Builders of small engravers, cutting tables and labelling machines lose work when an open-loop stepper motor misses steps. A company that already sells them a drive needs the motor to go with it: a closed-loop stepper motor that reports its own shaft position. It will be made under contract and sold under the company's name, about 20,000 a year. It sits in the middle of the market, so cost matters, but returns cost more.

The motor must replace common ones without changes to the machine. Its bolts go in from behind the flange, and there is often a panel close behind the motor. It works indoors in dry, dusty air and may hold a load all day.

The maker winds and assembles small motors. Assembly is bench work with hand drivers, and its moulds and dies must open straight, without slides.

| Need | Target or limit |
|---|---|
| Mounting | NEMA 23: 57.15 mm square, spigot 38.1 x 1.6 mm, four 5 mm holes on a 47.1 mm square |
| Shaft | 8 mm (+0 / -0.013), 21 mm long, flat 15 mm long and 7.5 mm across |
| Drive | Three-phase, 36 V, 5.8 A crest per lead |
| Holding torque | 2 N m |
| Full step | 1.2° |
| Top speed | 2000 rpm |
| Position signal | 1000 lines, A and B, differential, 5 V |
| Shaft load | 75 N sideways 1 mm from the end; 15 N along it, either way |
| Bearing life | 10,000 h at full load and speed |
| Room | 120 mm behind the mounting face, cable bends included; body 60 mm square, plus up to 18 mm on one side, not counting the cables there |
| Mass | 1.6 kg at most |
| Heat | Winding below 130 °C, holding in still air at 40 °C |
| Leads | At least 200 mm, ending in a 15-pin high-density D-sub and a 4-way power plug |

The designer's answer:

**Two newton metres inside a fixed square**

The flange fixes the width, so torque has to come from length and from a small air gap. The step fixes the teeth: three phases give six steps per tooth, and 360 / (6 x 1.2) is 50 rotor teeth. I choose a hybrid rotor, with toothed iron cores on either side of an axial magnet, because it gives that fine step with simple ring magnets.

A sleeve around the stator would be easy to finish, but 2 mm of wall would take more than half of the 3.8 mm of iron behind the side slots. So the stator sheets are the outside of the motor, clamped between two end bells by four long screws. The corners are cut back to 18.8 mm from the centre lines. A 7 mm bolt head on the 47.1 square then clears the walls by 1.25 mm.

I take six poles. Twelve poles with four teeth each would leave slot mouths of 1.8 mm, against 2.3 mm with six, and would double the coils to wind. Each pole carries eight teeth at 7.05°, while the rotor's stand at 7.2°. The difference adds up to 8 x 0.15 = 1.2°, a sixth of a rotor pitch. That cancels the sixth harmonic, which is the lowest detent ripple that the three phases leave.

The bore is 34 mm and the rotor 33.8 mm, a gap of 0.10 mm. One magnet between two cores 29 mm long would have to feed 50 x 0.86 x 29 = 1247 mm² of tooth tips from a ring of 678 mm². I split the rotor into two stacks, each with two 14.5 mm cores and its own magnet, so each ring feeds 624 mm². An aluminium spacer of 3 mm parts the stacks. The shaft is stainless 303, which is nearly non-magnetic and does not short-circuit the magnets.

Each coil has 66 turns of 0.45 mm wire. In a delta with opposite coils in parallel, 5.8 A in a lead becomes 5.8 / 1.73 / 2 = 1.67 A in a coil, or 110 ampere-turns. With 12 mm cores I estimate 1.8 to 2.05 N m, which could miss the target by a tenth. The rings send about 1.1 T through the tips on average, enough to bring teeth that face each other near saturation, so torque grows about with length. Cores of 14.5 mm then give 1.8 x 14.5 / 12 = 2.17 N m at the low end and 2.48 at the high. Magnets at 75 °C are about 6% weaker, which still leaves 2.04 N m.

**Keeping a 0.10 mm gap open**

The bearings must be concentric with the stator's teeth. Locating the bells by the screws would not do, since the 3.2 mm holes leave 0.25 mm all round a 2.7 mm shank. Instead each bell has a turned hub of 33.98 mm that enters the honed bore by 1.2 mm. The hub and the bearing seat are cut in one chucking.

The bearings are 608s with their centres 83 mm apart. The 75 N acts 26.5 mm ahead of the front one, which therefore carries 75 x 109.5 / 83 = 99 N; the rear one carries 24 N. Bending in the 8 mm shaft is 75 x 26.5 / 50.3 = 40 MPa. Even trebled by the sharp shoulder behind the bearing, that is 120 MPa, half of the 240 MPa or so that this steel stands in endless bending. Under the cores the shaft is 12.5 mm thick, because magnetic pull bends it too. At 11 mm it would bend (12.5 / 11)⁴ = 1.67 times as far, and could use up the gap.

A wave washer in the front bell pushes the whole rotor back against the rear bearing's seat. It gives 60 N at 1.6 mm and 50 N/mm, so 0.25 mm of stack tolerance either way leaves 48 to 73 N. A 15 N pull cannot move the shaft. A harder pull lands the front outer ring on a step after 0.45 mm, nominally, before the washer is crushed.

With that preload the front bearing sees about 0.56 x 99 + 2 x 73 = 201 N. Against a rating of 3.3 kN, this gives some 36,000 h at 2000 rpm.

**Reading the shaft**

A magnet and a chip at the shaft's end would be cheap. But such a sensor reads one cycle a turn, and a 1% distortion of it is 0.57°, almost half a step. A slotted disc has 1000 real cycles. Its error comes mostly from eccentricity: 0.025 mm at a track radius of 11 mm is 0.13°. I take the disc.

The reader is a fork, so it has to enter from the side. The disc goes on first, on a brass hub that stops at a shaft shoulder. The board has a slot 9.2 mm wide that slides past the shaft. The lower jaw stands 1.0 mm under the disc, more than the 0.7 mm that the rotor can float forward at most.

**Getting two cables out**

Cables straight out of the back need a bend of about 25 mm behind a 115 mm body, which breaks the 120 mm limit. They leave upward instead, through a tower on the rear cover. The tower's front half is a separate cap, so both cables and their moulded grommet are laid in from the open side. A rib grips the grommet and takes the pull. The split also lets both mouldings leave straight moulds.

Twelve coil ends to join by hand in each motor would be 240,000 a year. Instead the winder wraps each end round one of six pins in the rear insulator, each pin shared by two neighbouring coils. A ring-shaped board joins opposite pins, and that makes the delta. Its keyed socket stands in a notch of the rear bell, under the cap.

**Making 20,000 a year**

Each motor takes 144 stator sheets and 116 rotor sheets, more than five million a year, so they are stamped from 0.5 mm coated electrical steel and interlocked in the die. The bells are die-cast A380, turned where they locate something. The insulators, cover and cap are glass-filled nylon; the encoder carrier is glass-filled PBT, which takes up less water. All castings and mouldings have their draft along one line, so no die needs a slide. Shaft, spacer and disc hub are turned. Bearings, washer, magnets, disc, reader, connectors, finished cables and small screws are bought. The M3 x 86 tie screws are longer than standard ones come, so they are headed and rolled for the job. At 0.45 N m each clamps with about 0.45 / (0.2 x 0.003) = 750 N.

Assembly starts with the stator: liners, insulators, pins, coils, junction board. The rotor is bonded and ground on its shaft with its magnets still dead, because a charged rotor would snap against the bore. The rear bell goes on, then the rotor, then the front bell with its washer, then the tie screws. Both magnets point the same way, so one pulse charges them in the closed motor. Carrier, disc, encoder board, leads, cover and cap follow. For service, two cap screws and four cover screws open the encoder. The rotor is not a service part.

**Against the brief**

- **Mounting and shaft:** met. All is drawn at the given sizes, and the shaft at 7.99 mm, between 7.987 and 8.000.
- **Drive match:** three phases and 5.8 A suit the winding; to be tested on the drive.
- **Holding torque:** not shown yet. The low estimate is 2.17 N m cold but 2.04 N m with warm magnets, only 2% to spare. Before release, samples must still hold 2 N m when warm from a day's holding.
- **Step:** met, 1.2°.
- **Top speed:** to be tested. At 1667 Hz an estimated 2.5 mH is 26 ohms, so 36 V drives under 1 A. I expect only 0.2 to 0.35 N m there, because the cores are long and the winding is made for holding. The buyer has yet to say whether that is enough; if not, the winding must change.
- **Position signal:** 1000 lines, met. The differential driver is not modelled; it must be added to the encoder board, and its output tested.
- **Shaft load:** met for strength, 120 MPa against 240, and for 15 N either way. Tolerances, load and magnetic pull may together use 0.09 of the 0.10 mm gap, so rubbing under 75 N is to be tested.
- **Bearing life:** open. The 36,000 h leave out magnetic pull. For 10,000 h the front bearing can take about 195 N of it, so the pull must be worked out before release, and grease life tested.
- **Room:** met, if the cables are led off sideways or forward above the tower. The model shows them loose, arching down behind the motor and past the 120 mm. The body is 115 mm long and 57.25 mm wide over the label, and the tower is 14.5 mm high.
- **Mass:** about 1.56 kg by estimate, and some 25 g more with the two cables. That is only about 15 g under the limit, so it is to be weighed.
- **Heat:** to be tested. Six coils of 1.30 ohms at 1.18 A rms lose 11 W cold, and I expect the winding near 85 °C. In the worst rest position one pair of coils carries the full 1.67 A and loses twice the average, so the test must hold there. No sensor watches it.
- **Leads:** met, 270 mm with both plugs.
- **Dust:** to be tested. There are bearing shields and close joints, but no shaft seal.
- **Cost:** not costed.

design.py (build123d, millimetres) builds the pieces and their assembly, and ends with product, the parts list, where each made piece names the folder of its shop programs. Its other words: bodies: what moves as one, the first standing still; joins: how the copies of a body hold; joints: a tree, each at 0 in the pose drawn; flexible: thin and springy; cables: drawn only; order: each copy with the way it comes from, and how far; show: about six seconds of the product at work; stands: false if it is held, hung or bolted down; mounted: what a wall, door or bench holds; in_place: wound, tied or threaded where it sits; yearly: how many are made in a year; spec: the ratings, loads, sizes and flows of such a product; drives: what moves each axis; tools: tool points with their payload. Part 1 of 2:

FILE: design.py
"""Three-phase closed-loop hybrid stepper motor, NEMA 23, 2 N m, with a 1000-line encoder.

The motor's pieces have their Z along the shaft. Seen from the shaft's end, X is to the right and Y up.
"""
import functools
import math

from build123d import *


# NEMA 23 mounting face
FRAME, FLANGE_T, FLANGE_R = 57.15, 5, 2.5
HALF = FRAME / 2
MOUNT_PITCH, MOUNT_D, MOUNT_EDGE = 47.1, 5, 0.2
SPIGOT_D, SPIGOT_H, UNDERCUT_W, UNDERCUT_FLOOR, UNDERCUT_DEPTH = 38.1, 1.6, 1.2, 0.25, 0.1
DISH_D, DISH_DEPTH, SHAFT_HOLE_D = 27.4, 1, 10.5
SHAFT_D, SHAFT_REACH, SHAFT_EDGE = 8, 21, 0.4
END_D, JOURNAL_D = SHAFT_D - 0.01, SHAFT_D + 0.002
FLAT_L, FLAT_ACROSS = 15, 7.5

# Body, 115 long from the flange's face to the back of the cover
FRONT_L, STATOR_L, REAR_L, COVER_L = 12, 72, 13.5, 17.5
STATOR_END = FRONT_L + STATOR_L
REAR_END = STATOR_END + REAR_L
RELIEF, RELIEF_R, CORNER_R = 18.8, 4.5, 2
GROOVE_PITCH, GROOVE_W, GROOVE_DEPTH = 21, 2.4, 0.4
TIE_X, TIE_Y, TIE_POCKET_W, TIE_POCKET_DEPTH = -16, 26, 8, 3.3
TIE_D, TIE_HEAD_D, TIE_HEAD_H, TIE_CROSS_SPAN, TIE_CROSS_W = 3, 5.1, 2.4, 3, 0.7
TIE_L, TIE_THREAD_L, TIE_PITCH, TIE_WIRE_D, TIE_HOLE_D, TIE_CROSS_DEPTH = 86, 12, 0.5, 2.7, 3.2, 1.4
LABEL_L, LABEL_W, LABEL_T = 40, 15, 0.1

# Bells, inside
STOCK, CAST_DRAFT, CORE_DRAFT = 0.4, 1, 2.5
FRONT_WALL, REAR_WALL, POCKET_R, HUB_R = 3.5, 4, 26.5, 17.25
REGISTER_H, REGISTER_L, REGISTER_PLAY = 1.2, 1.45, 0.02
KIDNEY_R, KIDNEY_W, KIDNEY_DEPTH = 13.9, 2.4, 6
LEAD_IN = 0.3
REAR_HOLE_D, NOTCH_W, NOTCH_FLOOR = 17, 14, 21.8
TIE_TAP_L, COVER_TAP_L, DRILL_PAST, DRILL_POINT = 6.4, 4.2, 0.8, 118  # blind threads in the rear bell, and the drill beyond them

# Stator sheets, inside
SHEET = 0.5
STACK_TOL = SHEET / 2  # stacks are made to length: the die gauges the strip, and adds or drops a sheet
POLES, POLE_W, BORE_D, SHOE_R, YOKE_R, SLOT_CORNER_R = 6, 10, 34, 19.2, 24.8, 0.8
POLE_TEETH, POLE_TOOTH_PITCH, TOOTH_W, TOOTH_H = 8, 7.05, 0.86, 0.8
LOCK_D, LOCK_H, LOCK_PRESS = 2, 0.25, 0.02
STATOR_LOCK = (15, 25)
STATOR_SHEETS = round(STATOR_L / SHEET)

# Rotor: two stacks of north core, magnet and south core, with a spacer between them
AIR_GAP, ROTOR_TEETH, ROTOR_LOCK_R = 0.1, 50, 11
STACKS, CORE_L = 2, 14.5
CORE_SHEETS = round(CORE_L / SHEET)
ROTOR_D = BORE_D - 2 * AIR_GAP
MAGNET_D, MAGNET_BORE, MAGNET_T = 32, 12.7, 3
SPACER_D, SPACER_L, SPACER_BORE = 24, 3, 12.6
STACK_L = 2 * CORE_L + MAGNET_T
ROTOR_START = FRONT_L + 2  # the last core ends 1.8 short of the rear bell, which is room for 4 x STACK_TOL
CORE_BORE, CORE_PLAY = 12.5, 0.04  # a bonded seat
CORE_SEAT_D = CORE_BORE - CORE_PLAY
KEYWAY_W, KEYWAY_FLOOR, KEY_H, KEY_PLAY = 3, 5.25, 0.9, 0.03
COLLAR_D, COLLAR_L, COLLAR_EDGE, NECK_D, NECK_L = 14, 4, 1.4, 12.1, 1
SEAT_EDGE = 1  # it keeps the rear shoulder on the bearing's inner ring

# Bearings 608 and their preload
BEARING_D, BEARING_W, INNER_RING_D, SHIELD_STEP = 22, 7, 12.5, 0.6
SEAT_D = BEARING_D + 0.02
FRONT_BEARING, REAR_BEARING = ROTOR_START - COLLAR_L - BEARING_W, STATOR_END + 2
WAVE_D, WAVE_BORE, WAVE_T, WAVE_GAP, WAVE_FREE, WAVES = 20.6, 16, 0.3, 1.6, 2.8, 3
WAVE_SLIT, WAVE_CLING = 10, 0.1  # the washer is open over so many degrees, and wound larger than its recess
FLOAT = STACK_TOL + 0.2
FRONT_SEAT, WAVE_RECESS = FRONT_BEARING - FLOAT, WAVE_GAP - FLOAT
REAR_SEAT = REAR_BEARING + BEARING_W - STATOR_END

# Liners, insulators and winding
DRAFT = 0.5
LINER_T, LINER_PLAY, LINER_OUT, NEEDLE_GAP = 0.25, 0.02, 0.7, 3
LINER_L = STATOR_L + 2 * LINER_OUT
LINER_LEG_AT, LINER_BACK_TO = 9.5, 15  # degrees from the slot's middle: where its legs touch the shoes, and where its curved back ends
PLATE_T, PLATE_BORE_R, WINDOW_PLAY, FENCE_T, FENCE_H, RIM_R = 1, 17.75, 0.1, 1.05, 5.4, 25.9
RIM_BORE_R = YOKE_R + WINDOW_PLAY
TONGUES = ((60, 4), (120, 4), (240, 2.5), (300, 2.5))  # angle and width: an insulator fits one way only
TONGUE_T, TONGUE_L, TONGUE_PLAY = 0.9, 2.5, 0.05
LUG_W, LUG_H, LUG_PLAY, LUG_TAPER, LEAD_GROOVE_W, LEAD_GROOVE_DEPTH = 3, 2.6, 0.15, 10, 16, 2
LUG_ANGLES = (30, 210, 270)  # uneven: the junction board fits one way only
TERMINAL_R, TERMINAL_D, TERMINAL_L, TERMINAL_FOOT, TERMINAL_PRESS, BOSS_W, BOSS_H = 23.6, 1, 6, 1.8, 0.06, 2.8, 3.9
WIRE_D, TURNS, COIL_BUILD, COIL_BEND, WRAP_H = 0.45, 66, 3.8, 0.5, 0.6
COIL_SIDE = POLE_W / 2 + LINER_T + 0.05
FIRST_LAYER, LAST_LAYER = (18.9, 23.85), (18.9, 22.7)  # from and to, along the pole
COIL_REACH = STATOR_L / 2 + PLATE_T + 0.1
RING_BORE_R, RING_T, RING_HOLE_D, TAB_W, TAB_TOP = 18.3, 1.6, 1.3, 12, 28.2
RING_TOP = STATOR_END + FENCE_H + RING_T
LEAD_PITCH, LEAD_Y, LEAD_D = 3, 25.5, 1.6
HEADER_W, HEADER_T, HEADER_H, HEADER_WALL, HEADER_PIN, HEADER_KEY, MATED_H = 11, 5.4, 5.5, 0.8, 0.8, 1.5, 7

# Encoder; its pieces have Z to the rear
CARRIER_D, CARRIER_T, PILOT_H, CARRIER_BORE = 46, 2, 1.5, 14
CARRIER_SCREW_R, CARRIER_SCREW_ANGLE, CARRIER_SLOT_W, CARRIER_SLOT_ARC = 19.5, 120, 2.9, 12
CARRIER_SCREW_D = 2.5
POST_D, POST_TOP, POST_PILOT_D = 4.8, 5, 1.85
BOARD_D, BOARD_W, BOARD_T, BOARD_SLOT_W, BOARD_HOLE_D = 44, 32, 1.6, 9.2, 2.4
BOARD_TOP = POST_TOP + BOARD_T
BOARD_SCREWS = [(-16, 10), (-16, -10)]
READER_SCREWS = [(16.5, 7.5), (16.5, -7.5)]
READER_NOSE, READER_BACK, READER_W, READER_H, READER_EAR_T, READER_GAP = 8.5, 20, 9, 7, 2, 1.7
UNDER_DISC = 1  # to the reader's lower jaw: more than the rotor's float
READER_PINS = [(18.5, y) for y in (-3, -1, 1, 3)]
PIN_HOLE_D = 0.8
DISC_D, DISC_BORE, DISC_T, DISC_AT = 25.4, 11, 0.1, 10
TRACK_R, TRACK_W, LINES = 11, 1.8, 1000
DISC_HUB_D, DISC_HUB_L, DISC_PILOT_L, DISC_HUB_BORE = 15, 5, 1, 6
SET_SCREW_D, SET_SCREW_L, SMALL_PITCH = 2.5, 4, 0.45
DISC_PILOT_D = DISC_BORE - 0.04
HUB_STOP, SHAFT_TAIL = REAR_END + DISC_AT - DISC_PILOT_L, REAR_END + DISC_AT + DISC_HUB_L
TAIL_D, TAIL_FLAT = DISC_HUB_BORE - 0.01, 2.6  # the flat's distance from the axis
SOCKET_X, SOCKET_W, SOCKET_L, SOCKET_H = 3, 8, 4.25, 2.9  # JST SH, six ways at 1 mm pitch
SOCKET_MOUTH, LEAD_PLUG_OUT = 18, 2  # the socket stands 1 outside the disc's rim

# Cover, tower and cap
WALL, EDGE_R, LUG_T, LUG_EDGE_R, SHELL_DRAFT = 1.8, 0.7, 4.5, 0.5, 0.6
SCREW_BAY_SIDE, SCREW_BAY_FLOOR = 10.3, 22.3
COVER_SCREW_D, COVER_PITCH, COVER_SCREW_L, COVER_HEAD_D, COVER_HEAD_H, COVER_CROSS_SPAN = 2, 0.4, 8, 3.8, 0.8, 2
COVER_SCREW_X, COVER_SCREW_Y = -14.5, HALF - 2 * COVER_SCREW_D  # two diameters or more from both edges of its lug
COVER_HOLE_D, COVER_BOSS = 2.4, 6
TOWER_W, TOWER_H, CAP_PLATE_T = 24, 14.5, 5
TOWER_TOP, TOWER_SLOT_W = HALF + TOWER_H, TOWER_W + 0.2
SEAM = REAR_END + CAP_PLATE_T
CAP_LAP, CAP_STEP_H, CAP_RIDGE_W, CAP_R = 1, 8.5, 12, 1.2
CAP_L = SEAM - STATOR_END + CAP_LAP
CAP_SCREWS = [(x, TOWER_TOP - 2.9) for x in (-9.1, 9.1)]
CAP_HOLE_D, CAP_PILOT_D, CAP_PILOT_DEPTH, CAP_BOSS = 3.1, 2.5, 9.5, 5.8
CABLE_D, CABLE_PITCH, CABLE_L = 6, 6.8, 270
GRIP_Y, GRIP_T = 31.5, 1.5  # the rib that grips the grommet
GROMMET_WALL, GROMMET_LIP, GROMMET_LIP_T, GROMMET_SQUEEZE = 1.5, 1.5, 1.1, 0.25
JACKET_END = GRIP_Y - GROMMET_LIP_T
CABLE_ARCH, CABLE_BEND, CABLE_SWING = 38, 20, 57.5

# Plugs
DSUB_W, DSUB_T, DSUB_L, DSUB_JACK_PITCH = 34, 15, 40, 25
DSUB_BOOT_D, DSUB_BOOT_L, DSUB_BODY_W, DSUB_RIM_T, DSUB_SLEEVE_L, DSUB_SLEEVE_D, DSUB_PANEL, DSUB_RIB_PITCH = 12, 12, 21, 3, 18, 8, 9.5, 2
MOTOR_PLUG_W, MOTOR_PLUG_L, MOTOR_PLUG_PITCH, STRIPPED_L = 9.6, 24, 4.2, 11

UP = (Align.CENTER, Align.CENTER, Align.MIN)
DOWN = (Align.CENTER, Align.CENTER, Align.MAX)


def turned(point, angle):
    """A point of the XY plane, turned about the shaft."""
    c, s = math.cos(math.radians(angle)), math.sin(math.radians(angle))
    return (point[0] * c - point[1] * s, point[0] * s + point[1] * c)


def lean(length, angle):
    return length * math.tan(math.radians(angle))


def crossing(first, second):
    """Where two straight lines meet; each is (the angle of its normal, its distance from the shaft)."""
    (angle, near), (other, far) = first, second
    between = math.radians(other - angle)
    return turned((near, (far - near * math.cos(between)) / math.sin(between)), angle)


def drafted(sketch, start, end, angle):
    """The sketch, full size at the height start, drawn out to the height end with draft."""
    root = Plane((0, 0, start), z_dir=(0, 0, end - start))
    prisms = [Solid.extrude(Pos(0, 0, start) * face, (0, 0, end - start)) for face in sketch.faces()]
    return [prism.draft([side for side in prism.faces() if abs(side.normal_at().Z) < 0.5], root, angle) for prism in prisms]


def section(points, radius=0):
    """Half a section through the axis, from (radius, height) points, to be revolved."""
    with BuildSketch(Plane.XZ) as half:
        with BuildLine():
            if radius:
                FilletPolyline(points, radius=radius, close=True)
            else:
                Polyline(points, close=True)
        make_face()
    return half.sketch


def panel(width, low, high, radius, middle=0):
    """A rounded rectangle that lies between two heights."""
    with BuildSketch() as sketch:
        with Locations((middle, (low + high) / 2)):
            RectangleRounded(width, high - low, radius)
    return sketch.sketch


QUARTERS = (0, 90, 180, 270)
SLOT_ANGLES = [k * 360 / POLES for k in range(POLES)]
POLE_ANGLES = [a + 180 / POLES for a in SLOT_ANGLES]
TERMINALS = [turned((TERMINAL_R, 0), a) for a in SLOT_ANGLES]
TIES = [turned((TIE_X, TIE_Y), a) for a in QUARTERS]
COVER_SCREWS = [turned((COVER_SCREW_X, COVER_SCREW_Y), a) for a in QUARTERS]
MOUNTS = [turned((MOUNT_PITCH / 2, MOUNT_PITCH / 2), a) for a in QUARTERS]
STATOR_LOCKS = [turned(STATOR_LOCK, a) for a in QUARTERS]
ROTOR_LOCKS = [turned((ROTOR_LOCK_R, 0), a) for a in QUARTERS]
CARRIER_SCREWS = [turned((CARRIER_SCREW_R, 0), CARRIER_SCREW_ANGLE + a) for a in (0, 180)]
CARRIER_TAPS = [(-x, y) for x, y in CARRIER_SCREWS]
LEAD_X = CABLE_PITCH / 2
LEADS = [(LEAD_X + k * LEAD_PITCH, LEAD_Y) for k in (-1, 0, 1)]
CAP_SEAT_Y = HALF - lean(REAR_L + STOCK, CAST_DRAFT)  # the top of the rear bell, at its rear edge


def body_outline(inset=0, corner=CORNER_R):
    """The square with its corners relieved for the mounting bolts."""
    side, relief = HALF - inset, RELIEF - inset
    corners = [turned(p, a) for a in QUARTERS for p in ((side, relief), (relief, relief), (relief, side))]
    with BuildSketch() as outline:
        with BuildLine():
            FilletPolyline(corners, radius=[corner, RELIEF_R + inset, corner] * 4, close=True)
        make_face()
    return outline.sketch


# ---------------------------------------------------------------- bells

def coil_pocket(depth):
    """The ring-shaped room for the end turns, from a bell's rim at z = 0 downward."""
    slope = lean(depth + REGISTER_H, CORE_DRAFT)
    return section([(HUB_R, REGISTER_H), (HUB_R + slope, -depth), (POCKET_R - slope, -depth), (POCKET_R, REGISTER_H)], [0, 1, 1, 0])


def kidneys():
    with BuildSketch() as sketch:
        for angle in SLOT_ANGLES:
            with BuildLine(mode=Mode.PRIVATE) as middle:
                CenterArc((0, 0), KIDNEY_R, angle + 9, 42)
            SlotArc(middle.wire(), KIDNEY_W)
    return sketch.sketch


def bell_core(depth, seat, hole, through):
    """All that the die hollows out of a bell from the stator's side: coil pocket, hub pockets, bearing seat and shaft hole."""
    mouth, floor = SEAT_D / 2 - STOCK, STOCK - seat
    neck = hole / 2 - STOCK
    with BuildPart() as core:
        revolve(coil_pocket(depth), Axis.Z)
        add(drafted(kidneys(), REGISTER_H, REGISTER_H - KIDNEY_DEPTH, 3))
        revolve(section([(0, REGISTER_H), (mouth, REGISTER_H), (mouth - lean(REGISTER_H - floor, 2), floor), (neck, floor),
                         (neck - lean(through + floor, 4), -through), (0, -through)], [0, 0, 0.8, 0, 0, 0]), Axis.Z)
    return core.part


def bell_cuts(seat, hole, through):
    """What the lathe takes off a bell from the stator's side: rim, register, bearing seat and shaft hole."""
    register, foot = (BORE_D - REGISTER_PLAY) / 2, REGISTER_H - REGISTER_L
    with BuildPart() as cuts:
        revolve(section([(register - LEAD_IN, REGISTER_H), (register, REGISTER_H - LEAD_IN), (register, foot), (register + 2, foot),
                         (register + 2, 0), (FRAME, 0), (FRAME, REGISTER_H)], [0, 0, 0.2, 0, 0, 0, 0]), Axis.Z)
        revolve(section([(0, REGISTER_H), (SEAT_D / 2 + LEAD_IN, REGISTER_H), (SEAT_D / 2, REGISTER_H - LEAD_IN), (SEAT_D / 2, -seat),
                         (hole / 2, -seat), (hole / 2, -through), (0, -through)], [0, 0, 0, 0.2, 0, 0, 0]), Axis.Z)
    return cuts.part


@functools.cache
def front_bell_casting():
    from_rim = Location((0, 0, -FRONT_L), (0, 180, 0))
    dish_floor = SPIGOT_H - DISH_DEPTH
    with BuildSketch() as flange:
        RectangleRounded(FRAME, FRAME, FLANGE_R)
    with BuildSketch() as pockets:
        for angle in QUARTERS:
            with Locations(turned((TIE_X, TIE_Y + TIE_POCKET_W / 2), angle)):
                SlotCenterToCenter(TIE_POCKET_W, TIE_POCKET_W, rotation=angle + 90)
    with BuildPart() as pocket_cores:
        add(drafted(pockets.sketch, STOCK, -TIE_POCKET_DEPTH, 3))
        fillet(pocket_cores.edges().group_by(Axis.Z)[0], 0.5)
    with BuildPart() as casting:
        add(drafted(flange.sketch, -FLANGE_T, STOCK, CAST_DRAFT))
        add(drafted(body_outline(), -FLANGE_T, -FRONT_L - STOCK, CAST_DRAFT))
        with Locations(from_rim):
            Cylinder(HUB_R + 1, REGISTER_H, align=UP)
        add(pocket_cores.part, mode=Mode.SUBTRACT)
        # Spigot with its dished face
        spigot = SPIGOT_D / 2 + STOCK
        revolve(section([(0, 0), (spigot + 0.1, 0), (spigot, SPIGOT_H), (DISH_D / 2, SPIGOT_H), (DISH_D / 2 - DISH_DEPTH, dish_floor), (0, dish_floor)],
                        [0, 0, 0, 1, 1, 0]), Axis.Z)
        with Locations(from_rim):
            add(bell_core(FRONT_L - FRONT_WALL, FRONT_L - FRONT_SEAT, SHAFT_HOLE_D, FRONT_L + dish_floor), mode=Mode.SUBTRACT)
        with Locations((0, 0, WAVE_RECESS - FRONT_SEAT - STOCK)):
            Cone(WAVE_D / 2 - STOCK, WAVE_D / 2 - STOCK - 0.1, 2 * WAVE_RECESS, align=DOWN, mode=Mode.SUBTRACT)
    return casting.part


def make_front_bell():
    spigot = SPIGOT_D / 2
    with BuildPart() as bell:
        add(front_bell_casting())
        with Locations(Location((0, 0, -FRONT_L), (0, 180, 0))):
            add(bell_cuts(FRONT_L - FRONT_SEAT, SHAFT_HOLE_D, FRONT_L + SPIGOT_H), mode=Mode.SUBTRACT)
        # Recess for the wave washer; the step round it stops the bearing
        with Locations((0, 0, -FRONT_SEAT)):
            Cylinder(WAVE_D / 2, WAVE_RECESS, align=UP, mode=Mode.SUBTRACT)
        # NEMA 23 face, spigot with its undercut, and bolt holes
        revolve(section([(spigot - LEAD_IN, SPIGOT_H), (spigot, SPIGOT_H - LEAD_IN), (spigot, -UNDERCUT_DEPTH), (spigot + UNDERCUT_FLOOR, -UNDERCUT_DEPTH),
                         (spigot + UNDERCUT_W, 0), (FRAME, 0), (FRAME, SPIGOT_H)], [0, 0, 0.15, 0, 0, 0, 0]), Axis.Z, mode=Mode.SUBTRACT)
        with Locations(MOUNTS):
            CounterSinkHole(MOUNT_D / 2, MOUNT_D / 2 + MOUNT_EDGE, counter_sink_angle=90)
        with Locations(TIES):
            Hole(TIE_HOLE_D / 2)
    return bell.part


@functools.cache
def rear_bell_blank():
    with BuildPart() as blank:
        add(drafted(body_outline(), STOCK, -REAR_L - STOCK, CAST_DRAFT))
    return blank.part


@functools.cache
def rear_bell_casting():
    with BuildPart() as casting:
        add(rear_bell_blank())
        Cylinder(HUB_R + 1, REGISTER_H, align=UP)
        add(bell_core(REAR_L - REAR_WALL, REAR_SEAT, REAR_HOLE_D, REAR_L + STOCK), mode=Mode.SUBTRACT)
        # Notch for the motor socket, under the cap
        add(drafted(panel(NOTCH_W, NOTCH_FLOOR, FRAME, 1.5, LEAD_X), STOCK, -REAR_L - STOCK, 2), mode=Mode.SUBTRACT)
    return casting.part


def blind_thread(d, pitch, length):
    """A tapped hole from z = 0 downward, with the drill's run-out and point under it."""
    core, floor = (d - pitch) / 2, -length - DRILL_PAST
    with BuildPart() as hole:
        revolve(section([(0, 0), (d / 2, 0), (d / 2, -length), (core, -length), (core, floor), (0, floor - lean(core, 90 - DRILL_POINT / 2))]), Axis.Z)
    return hole.part


def make_rear_bell():
    with BuildPart() as bell:
        add(rear_bell_casting())
        add(bell_cuts(REAR_SEAT, REAR_HOLE_D, REAR_L + STOCK), mode=Mode.SUBTRACT)
        # Encoder seat
        revolve(section([(0, -REAR_L + LEAD_IN), (REAR_HOLE_D / 2, -REAR_L + LEAD_IN), (REAR_HOLE_D / 2 + LEAD_IN, -REAR_L), (FRAME, -REAR_L),
                         (FRAME, -REAR_L - 1), (0, -REAR_L - 1)]), Axis.Z, mode=Mode.SUBTRACT)
        # Blind threads: M3 for the tie screws from the front, M2 for the cover screws from behind
        with Locations(TIES):
            add(blind_thread(TIE_D, TIE_PITCH, TIE_TAP_L), mode=Mode.SUBTRACT)
        with Locations([Location((x, y, -REAR_L), (180, 0, 0)) for x, y in COVER_SCREWS]):
            add(blind_thread(COVER_SCREW_D, COVER_PITCH, COVER_TAP_L), mode=Mode.SUBTRACT)
        with Locations(CARRIER_TAPS):
            Hole(CARRIER_SCREW_D / 2)
    return bell.part


# ---------------------------------------------------------------- stator

def slot_windows(inset=0):
    """The six winding slots, drawn in from the iron by inset."""
    with BuildSketch() as slots:
        Circle(YOKE_R - inset)
        Circle(SHOE_R + inset, mode=Mode.SUBTRACT)
        with PolarLocations(HALF / 2, POLES, POLE_ANGLES[0]):
            Rectangle(HALF, POLE_W + 2 * inset, mode=Mode.SUBTRACT)
        fillet(slots.vertices(), SLOT_CORNER_R - inset)
    return slots.sketch


def tongues(play=0, inward=0):
    """The four tongues by which an insulator sits in notches at the back of the slots, behind the liners."""
    depth = TONGUE_T + play + inward
    with BuildSketch() as sketch:
        for angle, width in TONGUES:
            with Locations(Location(turned((RIM_BORE_R - inward + depth / 2, 0), angle), angle)):
                RectangleRounded(depth, width + 2 * play, 0.25 + play)
    return sketch.sketch


@functools.cache
def stator_slots():
    with BuildSketch() as slots:
        add(slot_windows())
        add(tongues(TONGUE_PLAY, inward=1))
    return slots.sketch


def tooth_gap(radius, pitch, depth):
    """The gap between two teeth whose tips lie on the radius; depth runs outward, or inward if negative."""
    mouth = radius * math.radians(pitch) - TOOTH_W
    return [(radius - depth / 4, -mouth / 2), (radius + depth, -mouth / 2 + 0.1), (radius + depth, mouth / 2 - 0.1), (radius - depth / 4, mouth / 2)]


@functools.cache
def stator_bore(diameter=BORE_D):
    """The bore with its tooth gaps and the six slot mouths."""
    shoe_arc = (POLE_TEETH - 1) * POLE_TOOTH_PITCH + math.degrees(TOOTH_W / (BORE_D / 2))
    mouth = BORE_D * math.sin(math.radians(360 / POLES - shoe_arc) / 2)
    gaps = [pole + (k + 1 - POLE_TEETH / 2) * POLE_TOOTH_PITCH for pole in POLE_ANGLES for k in range(POLE_TEETH - 1)]
    with BuildSketch() as bore:
        Circle(diameter / 2)
        with Locations([Rot(0, 0, angle) for angle in gaps]):
            Polygon(*tooth_gap(BORE_D / 2, POLE_TOOTH_PITCH, TOOTH_H), align=None)
        with PolarLocations(SHOE_R - 1, POLES):
            Rectangle(4, mouth)
    return bore.sketch


@functools.cache
def stator_outline():
    with BuildSketch() as outline:
        add(body_outline())
        with PolarLocations(HALF, 4):
            with Locations((0, GROOVE_PITCH / 2), (0, -GROOVE_PITCH / 2)):
                Polygon((0, -GROOVE_W / 2), (0, GROOVE_W / 2), (-GROOVE_DEPTH, GROOVE_W / 2 - GROOVE_DEPTH), (-GROOVE_DEPTH, GROOVE_DEPTH - GROOVE_W / 2), align=None, mode=Mode.SUBTRACT)
    return outline.sketch


@functools.cache
def stator_face():
    with BuildSketch() as face:
        add(stator_outline())
        add(stator_slots(), mode=Mode.SUBTRACT)
        add(stator_bore(), mode=Mode.SUBTRACT)
        with Locations(TIES):
            Circle(TIE_HOLE_D / 2, mode=Mode.SUBTRACT)
    return face.sketch


def lamination(face, locks, last):
    """One sheet. Its half-sheared pegs enter the pits of the next; the last of a stack is pierced there, and stays flat."""
    with BuildPart() as sheet:
        extrude(face, SHEET, dir=(0, 0, 1))
        with Locations(locks):
            Cylinder(LOCK_D / 2, SHEET if last else LOCK_H, align=UP, mode=Mode.SUBTRACT)
        if not last:
            with Locations([(x, y, SHEET) for x, y in locks]):
                Cylinder((LOCK_D + LOCK_PRESS) / 2, LOCK_H, align=UP)
    return sheet.part


def make_stator_lamination():
    return lamination(stator_face(), STATOR_LOCKS, last=False)


def make_stator_end_lamination():
    return lamination(stator_face(), STATOR_LOCKS, last=True)


def liner_fold(inset):
    """Corners and radii of a line through the liner of the slot on +X, so far from the iron: leg, pole side, curved back, pole side, leg."""
    leg, side, back = (LINER_LEG_AT, SHOE_R + inset), (POLE_ANGLES[0] - 90, POLE_W / 2 + inset), (LINER_BACK_TO, YOKE_R - inset)
    half = [crossing(back, side), crossing(side, leg), crossing(leg, (90, NEEDLE_GAP / 2))]
    corner = SLOT_CORNER_R - inset
    return [*[(x, -y) for x, y in half[::-1]], crossing(back, (90, 0)), *half], [corner, corner, YOKE_R - inset, corner, corner]


def make_slot_liner():
    """Folded film between the iron and the coils; both ends stand out into the insulators' windows."""
    (outer, outer_radii), (inner, inner_radii) = liner_fold(LINER_PLAY), liner_fold(LINER_PLAY + LINER_T)
    with BuildPart() as liner:
        with BuildSketch():
            with BuildLine():
                FilletPolyline(outer, radius=outer_radii)
                FilletPolyline(inner, radius=inner_radii)
                Line(outer[0], inner[0])
                Line(outer[-1], inner[-1])
            make_face()
        extrude(amount=LINER_L / 2, both=True)
    return liner.part


@functools.cache
def insulator_windows():
    with BuildPart() as windows:
        extrude(slot_windows(-WINDOW_PLAY), PLATE_T, dir=(0, 0, 1))
    return windows.part


def make_insulator():
    top, fence, slope = FENCE_H + LUG_H, PLATE_BORE_R + FENCE_T, lean(FENCE_H, DRAFT)
    with BuildSketch() as needle_ways:
        with PolarLocations(SHOE_R - 0.5, POLES):
            Rectangle(5, NEEDLE_GAP)
    with BuildSketch() as lugs:
        with Locations([Location(turned((RIM_R - 0.5, 0), a), a) for a in LUG_ANGLES]):
            Rectangle(3, LUG_W)
    with BuildSketch() as bosses:
        with PolarLocations(TERMINAL_R, POLES):
            Circle(BOSS_W / 2)
            Rectangle(RIM_BORE_R + 0.4 - TERMINAL_R, BOSS_W, align=(Align.MIN, Align.CENTER))
    with BuildPart() as lug_ring:
        revolve(section([(RIM_BORE_R + slope, FENCE_H), (RIM_R - slope, FENCE_H), (RIM_R - slope, top), (RIM_BORE_R + slope, top)]), Axis.Z)
        add(drafted(lugs.sketch, FENCE_H, top, LUG_TAPER), mode=Mode.INTERSECT)
    with BuildPart() as insulator:
        # End plate with the outer rim and the inner fence that keep the end turns in place
        revolve(section([(PLATE_BORE_R, 0), (RIM_R, 0), (RIM_R - slope, FENCE_H), (RIM_BORE_R + slope, FENCE_H), (RIM_BORE_R, PLATE_T),
                         (fence + slope, PLATE_T), (fence - slope, FENCE_H), (PLATE_BORE_R + slope, FENCE_H)]), Axis.Z)
        add(insulator_windows(), mode=Mode.SUBTRACT)
        add(drafted(needle_ways.sketch, top, 0, DRAFT), mode=Mode.SUBTRACT)
        add(lug_ring.part)
        add(drafted(tongues(), 0, -TONGUE_L, DRAFT))
        # A boss over each slot holds a terminal pin, and keeps the liner from sliding out
        add(drafted(bosses.sketch, PLATE_T, BOSS_H, DRAFT))
        with Locations([(x, y, TERMINAL_FOOT) for x, y in TERMINALS]):
            Cylinder((TERMINAL_D - TERMINAL_PRESS) / 2, BOSS_H, align=UP, mode=Mode.SUBTRACT)
        add(drafted(panel(LEAD_GROOVE_W, YOKE_R - 3, HALF, 0.5), FENCE_H, FENCE_H - LEAD_GROOVE_DEPTH, 3), mode=Mode.SUBTRACT)
    return insulator.part


def make_terminal_pin():
    with BuildPart() as pin:
        Cylinder(TERMINAL_D / 2, TERMINAL_L, align=UP)
        chamfer(pin.edges().filter_by(GeomType.CIRCLE), LEAD_IN)
    return pin.part


def make_coil():
    """Seven layers of wire round the pole that lies along +X, as one bundle; at the rear each end is wrapped round the pin of the next slot."""
    outside = COIL_SIDE + COIL_BUILD
    with BuildPart() as coil:
        with BuildLine(Plane.YZ) as former:
            FilletPolyline((COIL_SIDE, 0), (COIL_SIDE, COIL_REACH), (-COIL_SIDE, COIL_REACH), (-COIL_SIDE, -COIL_REACH), (COIL_SIDE, -COIL_REACH),
                           radius=[0, *[COIL_BEND] * 4], close=True)
        with BuildSketch() as bundle:
            Polygon((FIRST_LAYER[0], COIL_SIDE), (FIRST_LAYER[1], COIL_SIDE), (LAST_LAYER[1], outside), (LAST_LAYER[0], outside), align=None)
            fillet(bundle.vertices(), 0.6)
        sweep(path=former.wire())
        for side, level in ((1, BOSS_H + WRAP_H / 2 + 0.05), (-1, FENCE_H - WRAP_H / 2 - 0.15)):
            wrap = Vector(*turned((TERMINAL_R, 0), side * POLE_ANGLES[0]), -STATOR_L / 2 - level)
            start = Vector(sum(LAST_LAYER) / 2, side * (COIL_SIDE - 1), 0.6 - COIL_REACH - COIL_BUILD)
            with BuildSketch(Plane(start, z_dir=wrap - start)):
                Circle(WIRE_D / 2)
            extrude(amount=(wrap - start).length)
            with Locations(wrap):
                Cylinder(TERMINAL_D / 2 + WIRE_D + 0.05, WRAP_H)
                Cylinder(TERMINAL_D / 2 + 0.02, 2 * WRAP_H, mode=Mode.SUBTRACT)
    return coil.part


@functools.cache
def junction_outline():
    """The rear insulator faces backward, so its lugs lie mirrored."""
    with BuildSketch() as outline:
        Circle(RIM_R)
        add(panel(TAB_W, RIM_R - 5, TAB_TOP, 1, LEAD_X))
        Circle(RING_BORE_R, mode=Mode.SUBTRACT)
        with Locations([Location(turned((RIM_R, 0), 180 - a), 180 - a) for a in LUG_ANGLES]):
            RectangleRounded(2 * (RIM_R - RIM_BORE_R + 2 * LUG_PLAY), LUG_W + 2 * LUG_PLAY, 0.5, mode=Mode.SUBTRACT)
    return outline.sketch


def make_junction_board():
    with BuildPart() as board:
        extrude(junction_outline(), RING_T)
        with Locations(TERMINALS + LEADS):
            Hole(RING_HOLE_D / 2)
    return board.part


def lead_plug_section():
    """The motor lead plug's nose; a rib off its middle keys it."""
    width, thick = HEADER_W - 2 * HEADER_WALL, HEADER_T - 2 * HEADER_WALL
    with BuildSketch() as nose:
        Rectangle(width, thick)
        with Locations((LEAD_PITCH, thick / 2)):
            Rectangle(HEADER_KEY, HEADER_WALL)
    return nose.sketch


def make_motor_socket():
    """It hangs under z = 0, the board's rear face, and opens toward the rear."""
    with BuildPart() as socket:
        Box(HEADER_W, HEADER_T, HEADER_H, align=DOWN)
        extrude(Pos(0, 0, -HEADER_WALL) * lead_plug_section(), HEADER_H, dir=(0, 0, -1), mode=Mode.SUBTRACT)
        with GridLocations(LEAD_PITCH, 0, len(LEADS), 1):
            Box(HEADER_PIN, HEADER_PIN, RING_T + 1, align=UP)
    return socket.part


def make_motor_lead_plug():
    with BuildPart() as plug:
        extrude(Pos(0, 0, -HEADER_WALL) * lead_plug_section(), MATED_H - HEADER_WALL, dir=(0, 0, -1))
        with Locations((0, 0, -MATED_H)):
            Box(HEADER_W, HEADER_T - 2 * HEADER_WALL, 1, align=UP)
    return plug.part


# ---------------------------------------------------------------- rotor

@functools.cache
def rotor_outline(diameter=ROTOR_D):
    """The teeth stand a quarter pitch off the key, so a core that is turned over stands half a pitch on."""
    with BuildSketch() as outline:
        Circle(diameter / 2)
        with PolarLocations(0, ROTOR_TEETH, 90 / ROTOR_TEETH):
            Polygon(*tooth_gap(ROTOR_D / 2, 360 / ROTOR_TEETH, -TOOTH_H), align=None, mode=Mode.SUBTRACT)
    return outline.sketch


@functools.cache
def rotor_bore():
    """With the key, on +X, that runs in the shaft's keyway."""
    with BuildSketch() as bore:
        Circle(CORE_BORE / 2)
        with Locations((CORE_BORE / 2, 0)):
            RectangleRounded(2 * KEY_H, KEYWAY_W - KEY_PLAY, 0.25, mode=Mode.SUBTRACT)
    return bore.sketch


@functools.cache
def rotor_face():
    with BuildSketch() as face:
        add(rotor_outline())
        add(rotor_bore(), mode=Mode.SUBTRACT)
    return face.sketch


def make_rotor_lamination():
    return lamination(rotor_face(), ROTOR_LOCKS, last=False)


def make_rotor_end_lamination():
    """It ends a stack, so its teeth are chamfered to lead the rotor into the bore."""
    tip = ROTOR_D / 2
    with BuildPart() as sheet:
        add(lamination(rotor_face(), ROTOR_LOCKS, last=True))
        revolve(section([(tip - 2 * LEAD_IN, SHEET + LEAD_IN), (tip + LEAD_IN, SHEET - 2 * LEAD_IN), (tip + LEAD_IN, SHEET + LEAD_IN)]), Axis.Z, mode=Mode.SUBTRACT)
    return sheet.part


def make_shaft():
    """z = 0 lies in the flange's face. The cores stop at the collar; both bearings and the disc's hub have shoulders of their own."""
    end, journal, collar, neck, seat, tail = (d / 2 for d in (END_D, JOURNAL_D, COLLAR_D, NECK_D, CORE_SEAT_D, TAIL_D))
    front, shoulder, rear = -FRONT_BEARING, COLLAR_L - ROTOR_START, -REAR_BEARING - BEARING_W
    with BuildPart() as shaft:
        revolve(section([(0, SHAFT_REACH), (end - SHAFT_EDGE, SHAFT_REACH), (end, SHAFT_REACH - SHAFT_EDGE), (end, front), (journal, front), (journal, shoulder),
                         (collar - COLLAR_EDGE, shoulder), (collar, shoulder - COLLAR_EDGE), (collar, -ROTOR_START),
                         (neck, -ROTOR_START), (neck, -ROTOR_START - NECK_L), (seat, -ROTOR_START - NECK_L),
                         (seat, SEAT_EDGE - REAR_BEARING), (seat - SEAT_EDGE, -REAR_BEARING), (journal, -REAR_BEARING), (journal, rear), (end, rear),
                         (end, LEAD_IN - HUB_STOP), (end - LEAD_IN, -HUB_STOP), (tail, -HUB_STOP),
                         (tail, SHAFT_EDGE - SHAFT_TAIL), (tail - SHAFT_EDGE, -SHAFT_TAIL), (0, -SHAFT_TAIL)]), Axis.Z)
        # The output flat, the keyway and the set screw's flat lie on one side
        with Locations((FLAT_ACROSS - end, 0, SHAFT_REACH)):
            Box(1, SHAFT_D, FLAT_L, align=(Align.MIN, Align.CENTER, Align.MAX), mode=Mode.SUBTRACT)
        with Locations((KEYWAY_FLOOR, 0, 0)):
            Box(collar, KEYWAY_W, REAR_END, align=(Align.MIN, Align.CENTER, Align.MAX), mode=Mode.SUBTRACT)
        with Locations((TAIL_FLAT, 0, -SHAFT_TAIL)):
            Box(1, SHAFT_D, DISC_HUB_L, align=(Align.MIN, Align.CENTER, Align.MIN), mode=Mode.SUBTRACT)
    return shaft.part


def ring(outside, bore, length, edge=0):
    with BuildPart() as part:
        Cylinder(outside / 2, length, align=UP)
        Hole(bore / 2)
        if edge:
            chamfer(part.edges().filter_by(GeomType.CIRCLE), edge)
    return part.part


def make_spacer():
    return ring(SPACER_D, SPACER_BORE, SPACER_L, LEAD_IN)


def make_magnet():
    return ring(MAGNET_D, MAGNET_BORE, MAGNET_T, 0.15)


def make_bearing_inner_ring():
    with BuildPart() as inner:
        add(ring(INNER_RING_D - 1, SHAFT_D, BEARING_W, 0.2))
        with Locations((0, 0, SHIELD_STEP)):
            add(ring(INNER_RING_D, SHAFT_D + 1, BEARING_W - 2 * SHIELD_STEP))
    return inner.part


def make_bearing_outer_ring():
    """With its two shields, which reach into the steps of the inner ring."""
    with BuildPart() as outer:
        add(ring(BEARING_D, INNER_RING_D - 0.8, BEARING_W))
        chamfer(outer.edges().filter_by(GeomType.CIRCLE).group_by(SortBy.RADIUS)[-1], 0.3)
        with Locations((0, 0, BEARING_W / 2)):
            Cylinder(INNER_RING_D / 2 + 0.1, BEARING_W - 2 * SHIELD_STEP + 0.04, mode=Mode.SUBTRACT)
        with Locations((0, 0, 0), (0, 0, BEARING_W)):
            Cylinder(BEARING_D / 2 - 1.6, 0.5, mode=Mode.SUBTRACT)
    return outer.part


def make_wave_washer():
    """About its middle plane, nearly at its fitted height: each crest reaches 0.15 into what it presses on. It is open, and clings in its recess."""
    swing = (WAVE_GAP - WAVE_T) / 2 + 0.15
    angles = [WAVE_SLIT / 2 + (360 - WAVE_SLIT) * k / 36 for k in range(37)]
    rims = [Edge.make_spline([Vector(*turned((d / 2, 0), a), swing * math.sin(math.radians(WAVES * a)) - WAVE_T / 2) for a in angles], parameters=angles)
            for d in (WAVE_BORE, WAVE_D + WAVE_CLING)]
    with BuildPart() as washer:
        extrude(Face.make_surface_from_curves(*rims), WAVE_T, dir=(0, 0, 1))
    return washer.part


# ---------------------------------------------------------------- encoder

def make_encoder_carrier():
    posts = BOARD_SCREWS + READER_SCREWS
    with BuildSketch() as slots:
        for angle in (0, 180):
            with BuildLine(mode=Mode.PRIVATE) as middle:
                CenterArc((0, 0), CARRIER_SCREW_R, CARRIER_SCREW_ANGLE + angle - CARRIER_SLOT_ARC / 2, CARRIER_SLOT_ARC)
            SlotArc(middle.wire(), CARRIER_SLOT_W)
    with BuildPart() as carrier:
        # Plate, and the pilot that centres it in the rear bell
        pilot = REAR_HOLE_D / 2 - 0.05
        revolve(section([(CARRIER_BORE / 2, -PILOT_H), (pilot - LEAD_IN, -PILOT_H), (pilot, LEAD_IN - PILOT_H), (pilot, 0), (CARRIER_D / 2, 0),
                         (CARRIER_D / 2 - 0.05, CARRIER_T), (CARRIER_BORE / 2 + 0.1, CARRIER_T)]), Axis.Z)
        add(drafted(slots.sketch, CARRIER_T, 0, 1), mode=Mode.SUBTRACT)
        with Locations([(x, y, CARRIER_T) for x, y in posts]):
            Cone(POST_D / 2, POST_D / 2 - 0.1, POST_TOP - CARRIER_T, align=UP)
        with Locations(posts):
            Hole(POST_PILOT_D / 2)
    return carrier.part


@functools.cache
def encoder_board_outline():
    """Round with two flats and a tab for the socket; the slot lets it slide in under the disc."""
    with BuildSketch() as outline:
        Circle(BOARD_D / 2)
        Rectangle(BOARD_D + 1, BOARD_W, mode=Mode.INTERSECT)
        add(panel(SOCKET_W + 3, BOARD_W / 2 - 2, SOCKET_MOUTH + 1, 1, SOCKET_X))
        with Locations((-BOARD_D / 2, 0)):
            SlotCenterToCenter(BOARD_D, BOARD_SLOT_W, mode=Mode.SUBTRACT)
    return outline.sketch


def make_encoder_board():
    with BuildPart() as board:
        extrude(encoder_board_outline(), BOARD_T)
        with Locations(BOARD_SCREWS + READER_SCREWS):
            Hole(BOARD_HOLE_D / 2)
        with Locations(READER_PINS):
            Hole(PIN_HOLE_D / 2)
    return board.part


def make_reader():
    """The fork that shines through the disc; it stands on z = 0, round the shaft's axis."""
    ear_x, ear_y = READER_SCREWS[0]
    with BuildPart() as reader:
        with BuildSketch():
            Polygon((READER_NOSE, 1.5 - READER_W / 2), (DISC_D / 2, -READER_W / 2), (READER_BACK, -READER_W / 2),
                    (READER_BACK, READER_W / 2), (DISC_D / 2, READER_W / 2), (READER_NOSE, READER_W / 2 - 1.5), align=None)
        extrude(amount=READER_H)
        with BuildSketch():
            with Locations((ear_x, 0)):
                SlotCenterToCenter(2 * ear_y, POST_D, rotation=90)
        extrude(amount=READER_EAR_T)
        with Locations((0, 0, DISC_AT - DISC_T - UNDER_DISC - BOARD_TOP)):
            Cylinder(DISC_D / 2 + 1, READER_GAP, align=UP, mode=Mode.SUBTRACT)
        with Locations(READER_SCREWS):
            Hole(BOARD_HOLE_D / 2)
        with Locations(READER_PINS):
            Box(0.4, 0.4, BOARD_T + 1, align=DOWN)
    return reader.part


def make_code_disc():
    """Its upper face lies at z = 0, against the hub."""
    inner, outer, width = TRACK_R - TRACK_W / 2, TRACK_R + TRACK_W / 2, 180 / LINES
    slits = [Wire.make_polygon([turned((r, 0), (2 * k + side) * width) for r, side in ((inner, 0), (outer, 0), (outer, 1), (inner, 1))]) for k in range(LINES)]
    with BuildPart() as disc:
        extrude(Face(Wire.make_circle(DISC_D / 2), [Wire.make_circle(DISC_BORE / 2), *slits]), DISC_T, dir=(0, 0, -1), clean=False)
    return disc.part


def make_disc_hub():
    bore, pilot, body = DISC_HUB_BORE / 2, DISC_PILOT_D / 2, DISC_HUB_D / 2
    with BuildPart() as hub:
        revolve(section([(bore + LEAD_IN, -DISC_PILOT_L), (pilot - LEAD_IN, -DISC_PILOT_L), (pilot, LEAD_IN - DISC_PILOT_L), (pilot, 0), (body, 0),
                         (body, DISC_HUB_L - LEAD_IN), (body - LEAD_IN, DISC_HUB_L), (bore, DISC_HUB_L), (bore, LEAD_IN - DISC_PILOT_L)]), Axis.Z)
        with Locations(Location((0, 0, DISC_HUB_L / 2), (-90, 0, 0))):
            Cylinder(SET_SCREW_D / 2, DISC_HUB_D, align=UP, mode=Mode.SUBTRACT)
    return hub.part


def make_encoder_socket():
    """It stands on z = 0, with its mouth at y = 0."""
    with BuildPart() as socket:
        Box(SOCKET_W, SOCKET_L, SOCKET_H, align=(Align.CENTER, Align.MAX, Align.MIN))
        with Locations((0, 0, SOCKET_H / 2)):
            Box(SOCKET_W - 1.4, 3, SOCKET_H - 1, align=(Align.CENTER, Align.MAX, Align.CENTER), mode=Mode.SUBTRACT)
    return socket.part


def make_encoder_lead_plug():
    with BuildPart() as plug:
        Box(SOCKET_W - 1.4, 3, SOCKET_H - 1, align=(Align.CENTER, Align.MAX, Align.CENTER))
        Box(SOCKET_W - 1, LEAD_PLUG_OUT, SOCKET_H - 0.3, align=(Align.CENTER, Align.MIN, Align.CENTER))
    return plug.part


# ---------------------------------------------------------------- cover, cap and fittings

def screw_bays(grow=0):
    """The four bays in which the cover's screws are reached. The upper one stops at the tower."""
    with BuildSketch() as bays:
        for angle in QUARTERS:
            side = SCREW_BAY_SIDE if angle else TOWER_W / 2 - lean(COVER_L - CAP_PLATE_T, SHELL_DRAFT)
            with Locations(Location(turned((-side - 10, SCREW_BAY_FLOOR + 10), angle), angle)):
                RectangleRounded(20 + 2 * grow, 20 + 2 * grow, 1.5 + grow)
    return bays.sketch


def cable_way(width, low, high):
    """An upright slot round both cables, centred on the seam."""
    with BuildPart() as way:
        with BuildSketch(Plane.XZ.offset(-high)):
            SlotCenterToCenter(CABLE_PITCH, width)
        extrude(amount=high - low)
    return way.part


def cable_seats():
    """What the tower and the cap leave free for the cables and the grommet."""
    return [cable_way(CABLE_D + 0.2, GRIP_Y, TOWER_TOP + 1), cable_way(CABLE_D + 2 * (GROMMET_WALL - GROMMET_SQUEEZE), GRIP_Y - 1, GRIP_Y + GRIP_T + 1)]


def outlet_room(shoulder, ridge):
    """The hollow above the grommet's rib: full width up to the shoulders, and narrower between them."""
    with BuildSketch() as room:
        add(panel(TOWER_W - 2 * WALL, GRIP_Y + GRIP_T, shoulder, 0.6))
        add(panel(ridge, GRIP_Y + GRIP_T, TOWER_TOP - WALL, 0.6))
    return room.sketch


@functools.cache
def cover_blank():
    with BuildPart() as lugs:
        add(drafted(body_outline(), 0, -LUG_T, SHELL_DRAFT))
        fillet(lugs.edges().group_by(Axis.Z)[0], LUG_EDGE_R)
    with BuildPart() as blank:
        add(drafted(body_outline(), 0, -COVER_L, SHELL_DRAFT))
        add(drafted(screw_bays(), -COVER_L, -LUG_T / 2, SHELL_DRAFT), mode=Mode.SUBTRACT)
        add(lugs.part)
        add(drafted(panel(TOWER_W, HALF - 3, TOWER_TOP, CAP_R), -CAP_PLATE_T, -COVER_L, SHELL_DRAFT))
        fillet(blank.edges().group_by(Axis.Z)[0], EDGE_R)
    return blank.part


def cap_rebate():
    """The room for the cap before the tower. Its floor carries the rear of the cap's side walls, level with the bell."""
    with BuildSketch() as rebate:
        with Locations((0, CAP_SEAT_Y)):
            Rectangle(TOWER_SLOT_W, TOWER_H + 3, align=(Align.CENTER, Align.MIN))
    return drafted(rebate.sketch, 0, -CAP_PLATE_T, SHELL_DRAFT)


def make_encoder_cover():
    floor = WALL - COVER_L
    with BuildSketch() as room:
        add(body_outline(WALL, 0.8))
        add(screw_bays(WALL + 0.1), mode=Mode.SUBTRACT)
    with BuildSketch() as under_lugs:
        add(body_outline(WALL, 0.8))
        # Each screw's boss runs out into the corner of the walls
        with Locations([turned((COVER_SCREW_X - COVER_BOSS / 2, COVER_SCREW_Y + COVER_BOSS / 2), a) for a in QUARTERS]):
            RectangleRounded(2 * COVER_BOSS, 2 * COVER_BOSS, 2, mode=Mode.SUBTRACT)
    with BuildPart() as cover:
        add(cover_blank())
        add(drafted(room.sketch, 0, floor, SHELL_DRAFT), mode=Mode.SUBTRACT)
        add(drafted(under_lugs.sketch, 0, WALL - LUG_T, SHELL_DRAFT), mode=Mode.SUBTRACT)
        # The tower opens into the cover, and toward the cap
        add(cap_rebate(), mode=Mode.SUBTRACT)
        add(drafted(panel(TOWER_W - 2 * WALL, HALF - 4, GRIP_Y, 0.6), 0, floor, SHELL_DRAFT), mode=Mode.SUBTRACT)
        add(drafted(outlet_room(TOWER_TOP - CAP_BOSS, TOWER_W - 2 * CAP_BOSS), -CAP_PLATE_T, floor, SHELL_DRAFT), mode=Mode.SUBTRACT)
        with Locations((0, 0, -CAP_PLATE_T)):
            add(cable_seats(), mode=Mode.SUBTRACT)
        with Locations([(x, y, -CAP_PLATE_T) for x, y in CAP_SCREWS]):
            Cone(CAP_PILOT_D / 2 - 0.09, CAP_PILOT_D / 2, CAP_PILOT_DEPTH, align=DOWN, mode=Mode.SUBTRACT)
        with Locations(COVER_SCREWS):
            Cylinder(COVER_HOLE_D / 2, LUG_T, align=DOWN, mode=Mode.SUBTRACT)
    return cover.part

def under_cap(width):
    """What the cap sits on: the floor of the cover's rebate, then the slope of the rear bell up to the stator."""
    low, reach = HALF - 3, CAP_L + 1
    with BuildPart() as seat:
        with BuildSketch(Plane.YZ):
            Polygon((low, 0), (CAP_SEAT_Y + lean(CAP_PLATE_T, SHELL_DRAFT), 0), (CAP_SEAT_Y, CAP_PLATE_T),
                    (CAP_SEAT_Y + lean(reach - CAP_PLATE_T, CAST_DRAFT), reach), (low, reach), align=None)
        extrude(amount=width / 2, both=True)
    return seat.part


@functools.cache
def cap_blank():
    step, side, ridge, low = HALF + CAP_STEP_H, TOWER_W / 2, CAP_RIDGE_W / 2, HALF - 2
    with BuildSketch() as steps:
        with BuildLine():
            FilletPolyline([(side, low), (side, step), (ridge, step), (ridge, TOWER_TOP), (-ridge, TOWER_TOP), (-ridge, step), (-side, step), (-side, low)],
                           radius=[0, *[CAP_R] * 6, 0], close=True)
        make_face()
    with BuildSketch() as plate:
        with BuildLine():
            FilletPolyline([(side, low), (side, TOWER_TOP), (-side, TOWER_TOP), (-side, low)], radius=[0, CAP_R, CAP_R, 0], close=True)
        make_face()
    with BuildPart() as blank:
        add(drafted(steps.sketch, 0, CAP_L, SHELL_DRAFT))
        fillet(blank.edges().group_by(Axis.Z)[-1].sort_by(Axis.Y)[1:], EDGE_R)
        add(drafted(plate.sketch, 0, CAP_PLATE_T, SHELL_DRAFT))
        add(under_cap(FRAME), mode=Mode.SUBTRACT)
    return blank.part


def make_outlet_cap():
    with BuildPart() as cap:
        add(cap_blank())
        add(drafted(panel(TOWER_W - 2 * WALL, HALF - 2, GRIP_Y, 0.6), 0, CAP_L - WALL, SHELL_DRAFT), mode=Mode.SUBTRACT)
        add(drafted(outlet_room(HALF + CAP_STEP_H - WALL, CAP_RIDGE_W - 2 * WALL), 0, CAP_L - WALL, SHELL_DRAFT), mode=Mode.SUBTRACT)
        add(cable_seats(), mode=Mode.SUBTRACT)
        with Locations(CAP_SCREWS):
            Cone(CAP_HOLE_D / 2 + 0.05, CAP_HOLE_D / 2, CAP_PLATE_T, align=UP, mode=Mode.SUBTRACT)
    return cap.part


def make_grommet():
    """Its neck, which the rib grips, starts at y = 0."""
    neck = CABLE_D + 2 * GROMMET_WALL
    with BuildPart() as grommet:
        add(cable_way(neck, 0, GRIP_T))
        for low in (-GROMMET_LIP_T, GRIP_T):
            add(cable_way(neck + 2 * GROMMET_LIP, low, low + GROMMET_LIP_T))
        with Locations([Location((side * CABLE_PITCH / 2, 0, 0), (90, 0, 0)) for side in (-1, 1)]):
            Hole(CABLE_D / 2)
    return grommet.part


def make_label():
    with BuildPart() as label:
        with BuildSketch():
            RectangleRounded(LABEL_L, LABEL_W, 1)
        extrude(amount=LABEL_T)
    return label.part


def cross_recess(span, top):
    with BuildPart() as recess:
        with Locations((0, 0, top)):
            Box(span, span / 4, span / 2, align=DOWN)
            Box(span / 4, span, span / 2, align=DOWN)
            Cone(span / 5, span / 2, span / 2, align=DOWN, mode=Mode.INTERSECT)
    return recess.part


def pan_screw(d, length, head_d, head_h, point=False):
    tip = [(0.1 * d, -length), (d / 2, 0.8 * d - length)] if point else [(0.38 * d, -length), (d / 2, 0.12 * d - length)]
    with BuildPart() as screw:
        with BuildSketch(Plane.XZ):
            with BuildLine():
                Polyline((0.29 * head_d, head_h), (0, head_h), (0, -length), *tip, (d / 2, 0), (head_d / 2, 0), (head_d / 2, 0.45 * head_h))
                TangentArc((head_d / 2, 0.45 * head_h), (0.29 * head_d, head_h), tangent=(0, 1))
            make_face()
        revolve(axis=Axis.Z)
        add(cross_recess(0.55 * head_d, head_h), mode=Mode.SUBTRACT)
    return screw.part


def tie_screw_section(end):
    """Pan head and shank, down to the (radius, height) points that form the end."""
    wire, head = TIE_WIRE_D / 2, TIE_HEAD_D / 2
    return section([(0, TIE_HEAD_H), (head, TIE_HEAD_H), (head, 0), (wire, 0), *end, (0, -TIE_L)], [0, 1, 0.2, 0.2, *[0] * len(end), 0])


def tie_screw_cross():
    with BuildSketch() as cross:
        Rectangle(TIE_CROSS_SPAN, TIE_CROSS_W)
        Rectangle(TIE_CROSS_W, TIE_CROSS_SPAN)
    return cross.sketch


def make_tie_screw():
    """Longer than standard M3 screws come. The shank keeps the wire's size, and the thread is rolled up on its end."""
    crest, run_out = TIE_D / 2, TIE_THREAD_L - TIE_L
    with BuildPart() as screw:
        revolve(tie_screw_section([(TIE_WIRE_D / 2, run_out), (crest, run_out), (crest, LEAD_IN - TIE_L), (crest - LEAD_IN, -TIE_L)]), Axis.Z)
        extrude(Pos(0, 0, TIE_HEAD_H) * tie_screw_cross(), -TIE_CROSS_DEPTH, mode=Mode.SUBTRACT)
    return screw.part


def make_cover_screw():
    """Its wafer head lies flat on the lug, inside the frame's square."""
    head, shank = COVER_HEAD_D / 2, COVER_SCREW_D / 2
    with BuildPart() as screw:
        revolve(section([(0, COVER_HEAD_H), (0, -COVER_SCREW_L), (shank - LEAD_IN, -COVER_SCREW_L), (shank, LEAD_IN - COVER_SCREW_L), (shank, 0), (head, 0), (head, COVER_HEAD_H)],
                        [0, 0, 0, 0, 0, 0, 0.3]), Axis.Z)
        add(cross_recess(COVER_CROSS_SPAN, COVER_HEAD_H), mode=Mode.SUBTRACT)
    return screw.part


def make_set_screw():
    crest = SET_SCREW_D / 2
    with BuildPart() as screw:
        revolve(section([(0, 0), (0, -SET_SCREW_L), (crest - LEAD_IN, -SET_SCREW_L), (crest, LEAD_IN - SET_SCREW_L), (crest, 0)]), Axis.Z)
        with BuildSketch():
            RegularPolygon(0.65, 6, major_radius=False)
        extrude(amount=-1.2, mode=Mode.SUBTRACT)
    return screw.part


def make_encoder_plug():
    """The moulded hood of the D-sub with its thumb screws. The cable enters at the origin, along +X."""
    rim, sleeve = DSUB_L - DSUB_RIM_T, DSUB_L - DSUB_RIM_T - DSUB_SLEEVE_L
    with BuildPart() as plug:
        # Boot with three grooves
        with Locations(Rot(0, 90, 0)):
            Cylinder(DSUB_BOOT_D / 2, DSUB_BOOT_L, align=UP)
            with Locations([(0, 0, 1.5 + 3 * k) for k in range(3)]):
                add(ring(DSUB_BOOT_D + 1, DSUB_BOOT_D - 4, 1.5), mode=Mode.SUBTRACT)
        with BuildSketch():
            with Locations(((DSUB_BOOT_L + DSUB_L) / 2, 0)):
                RectangleRounded(DSUB_L - DSUB_BOOT_L, DSUB_BODY_W, 3)
            with Locations((rim + DSUB_RIM_T / 2, 0)):
                RectangleRounded(DSUB_RIM_T, DSUB_W, 0.5)
        extrude(amount=DSUB_T / 2, both=True)
        # Thumb screws in their sleeves
        with Locations([Location((sleeve, side * DSUB_JACK_PITCH / 2, 0), (0, 90, 0)) for side in (-1, 1)]):
            Cylinder(DSUB_SLEEVE_D / 2, DSUB_SLEEVE_L, align=UP)
            Cone(DSUB_SLEEVE_D / 2 - 0.9, DSUB_SLEEVE_D / 2 - 0.4, sleeve - 4, align=DOWN)
        # A panel and six grip grooves in each broad face
        with Locations([(DSUB_L - 1.5 - DSUB_PANEL, 0, side * DSUB_T / 2) for side in (-1, 1)]):
            Box(DSUB_PANEL, DSUB_PANEL, 0.8, align=(Align.MIN, Align.CENTER, Align.CENTER), mode=Mode.SUBTRACT)
            with Locations([(-k * DSUB_RIB_PITCH, 0) for k in range(1, 7)]):
                Box(DSUB_RIB_PITCH / 2, DSUB_PANEL, 1.2, align=(Align.MIN, Align.CENTER, Align.CENTER), mode=Mode.SUBTRACT)
    return plug.part


def make_encoder_plug_shell():
    """D-sub shell E with 15 pins in three rows, and the ends of the jack screws; its mating way is +Z."""
    with BuildPart() as shell:
        with BuildSketch():
            RectangleRounded(30.8, 12.5, 1)
        extrude(amount=0.8)
        with BuildSketch(Plane.XY.offset(0.8)) as rim:
            Trapezoid(18.8, 9.2, 80)
            fillet(rim.vertices(), 2.4)
            offset(amount=-0.4, mode=Mode.SUBTRACT)
        extrude(amount=5.9)
        # Three grounding dimples in each long side
        with Locations([(4 * k, side * 4.6, 3.8) for k in (-1, 0, 1) for side in (-1, 1)]):
            Box(2.4, 0.3, 3.6, mode=Mode.SUBTRACT)
        with Locations([((k - 2 + (0.25 if row else -0.25)) * 2.29, row * 1.98, 0.8) for row in (-1, 0, 1) for k in range(5)]):
            Cylinder(0.38, 5, align=UP)
        with GridLocations(DSUB_JACK_PITCH, 0, 2, 1):
            Cylinder(1.4, 5.5, align=UP)
    return shell.part
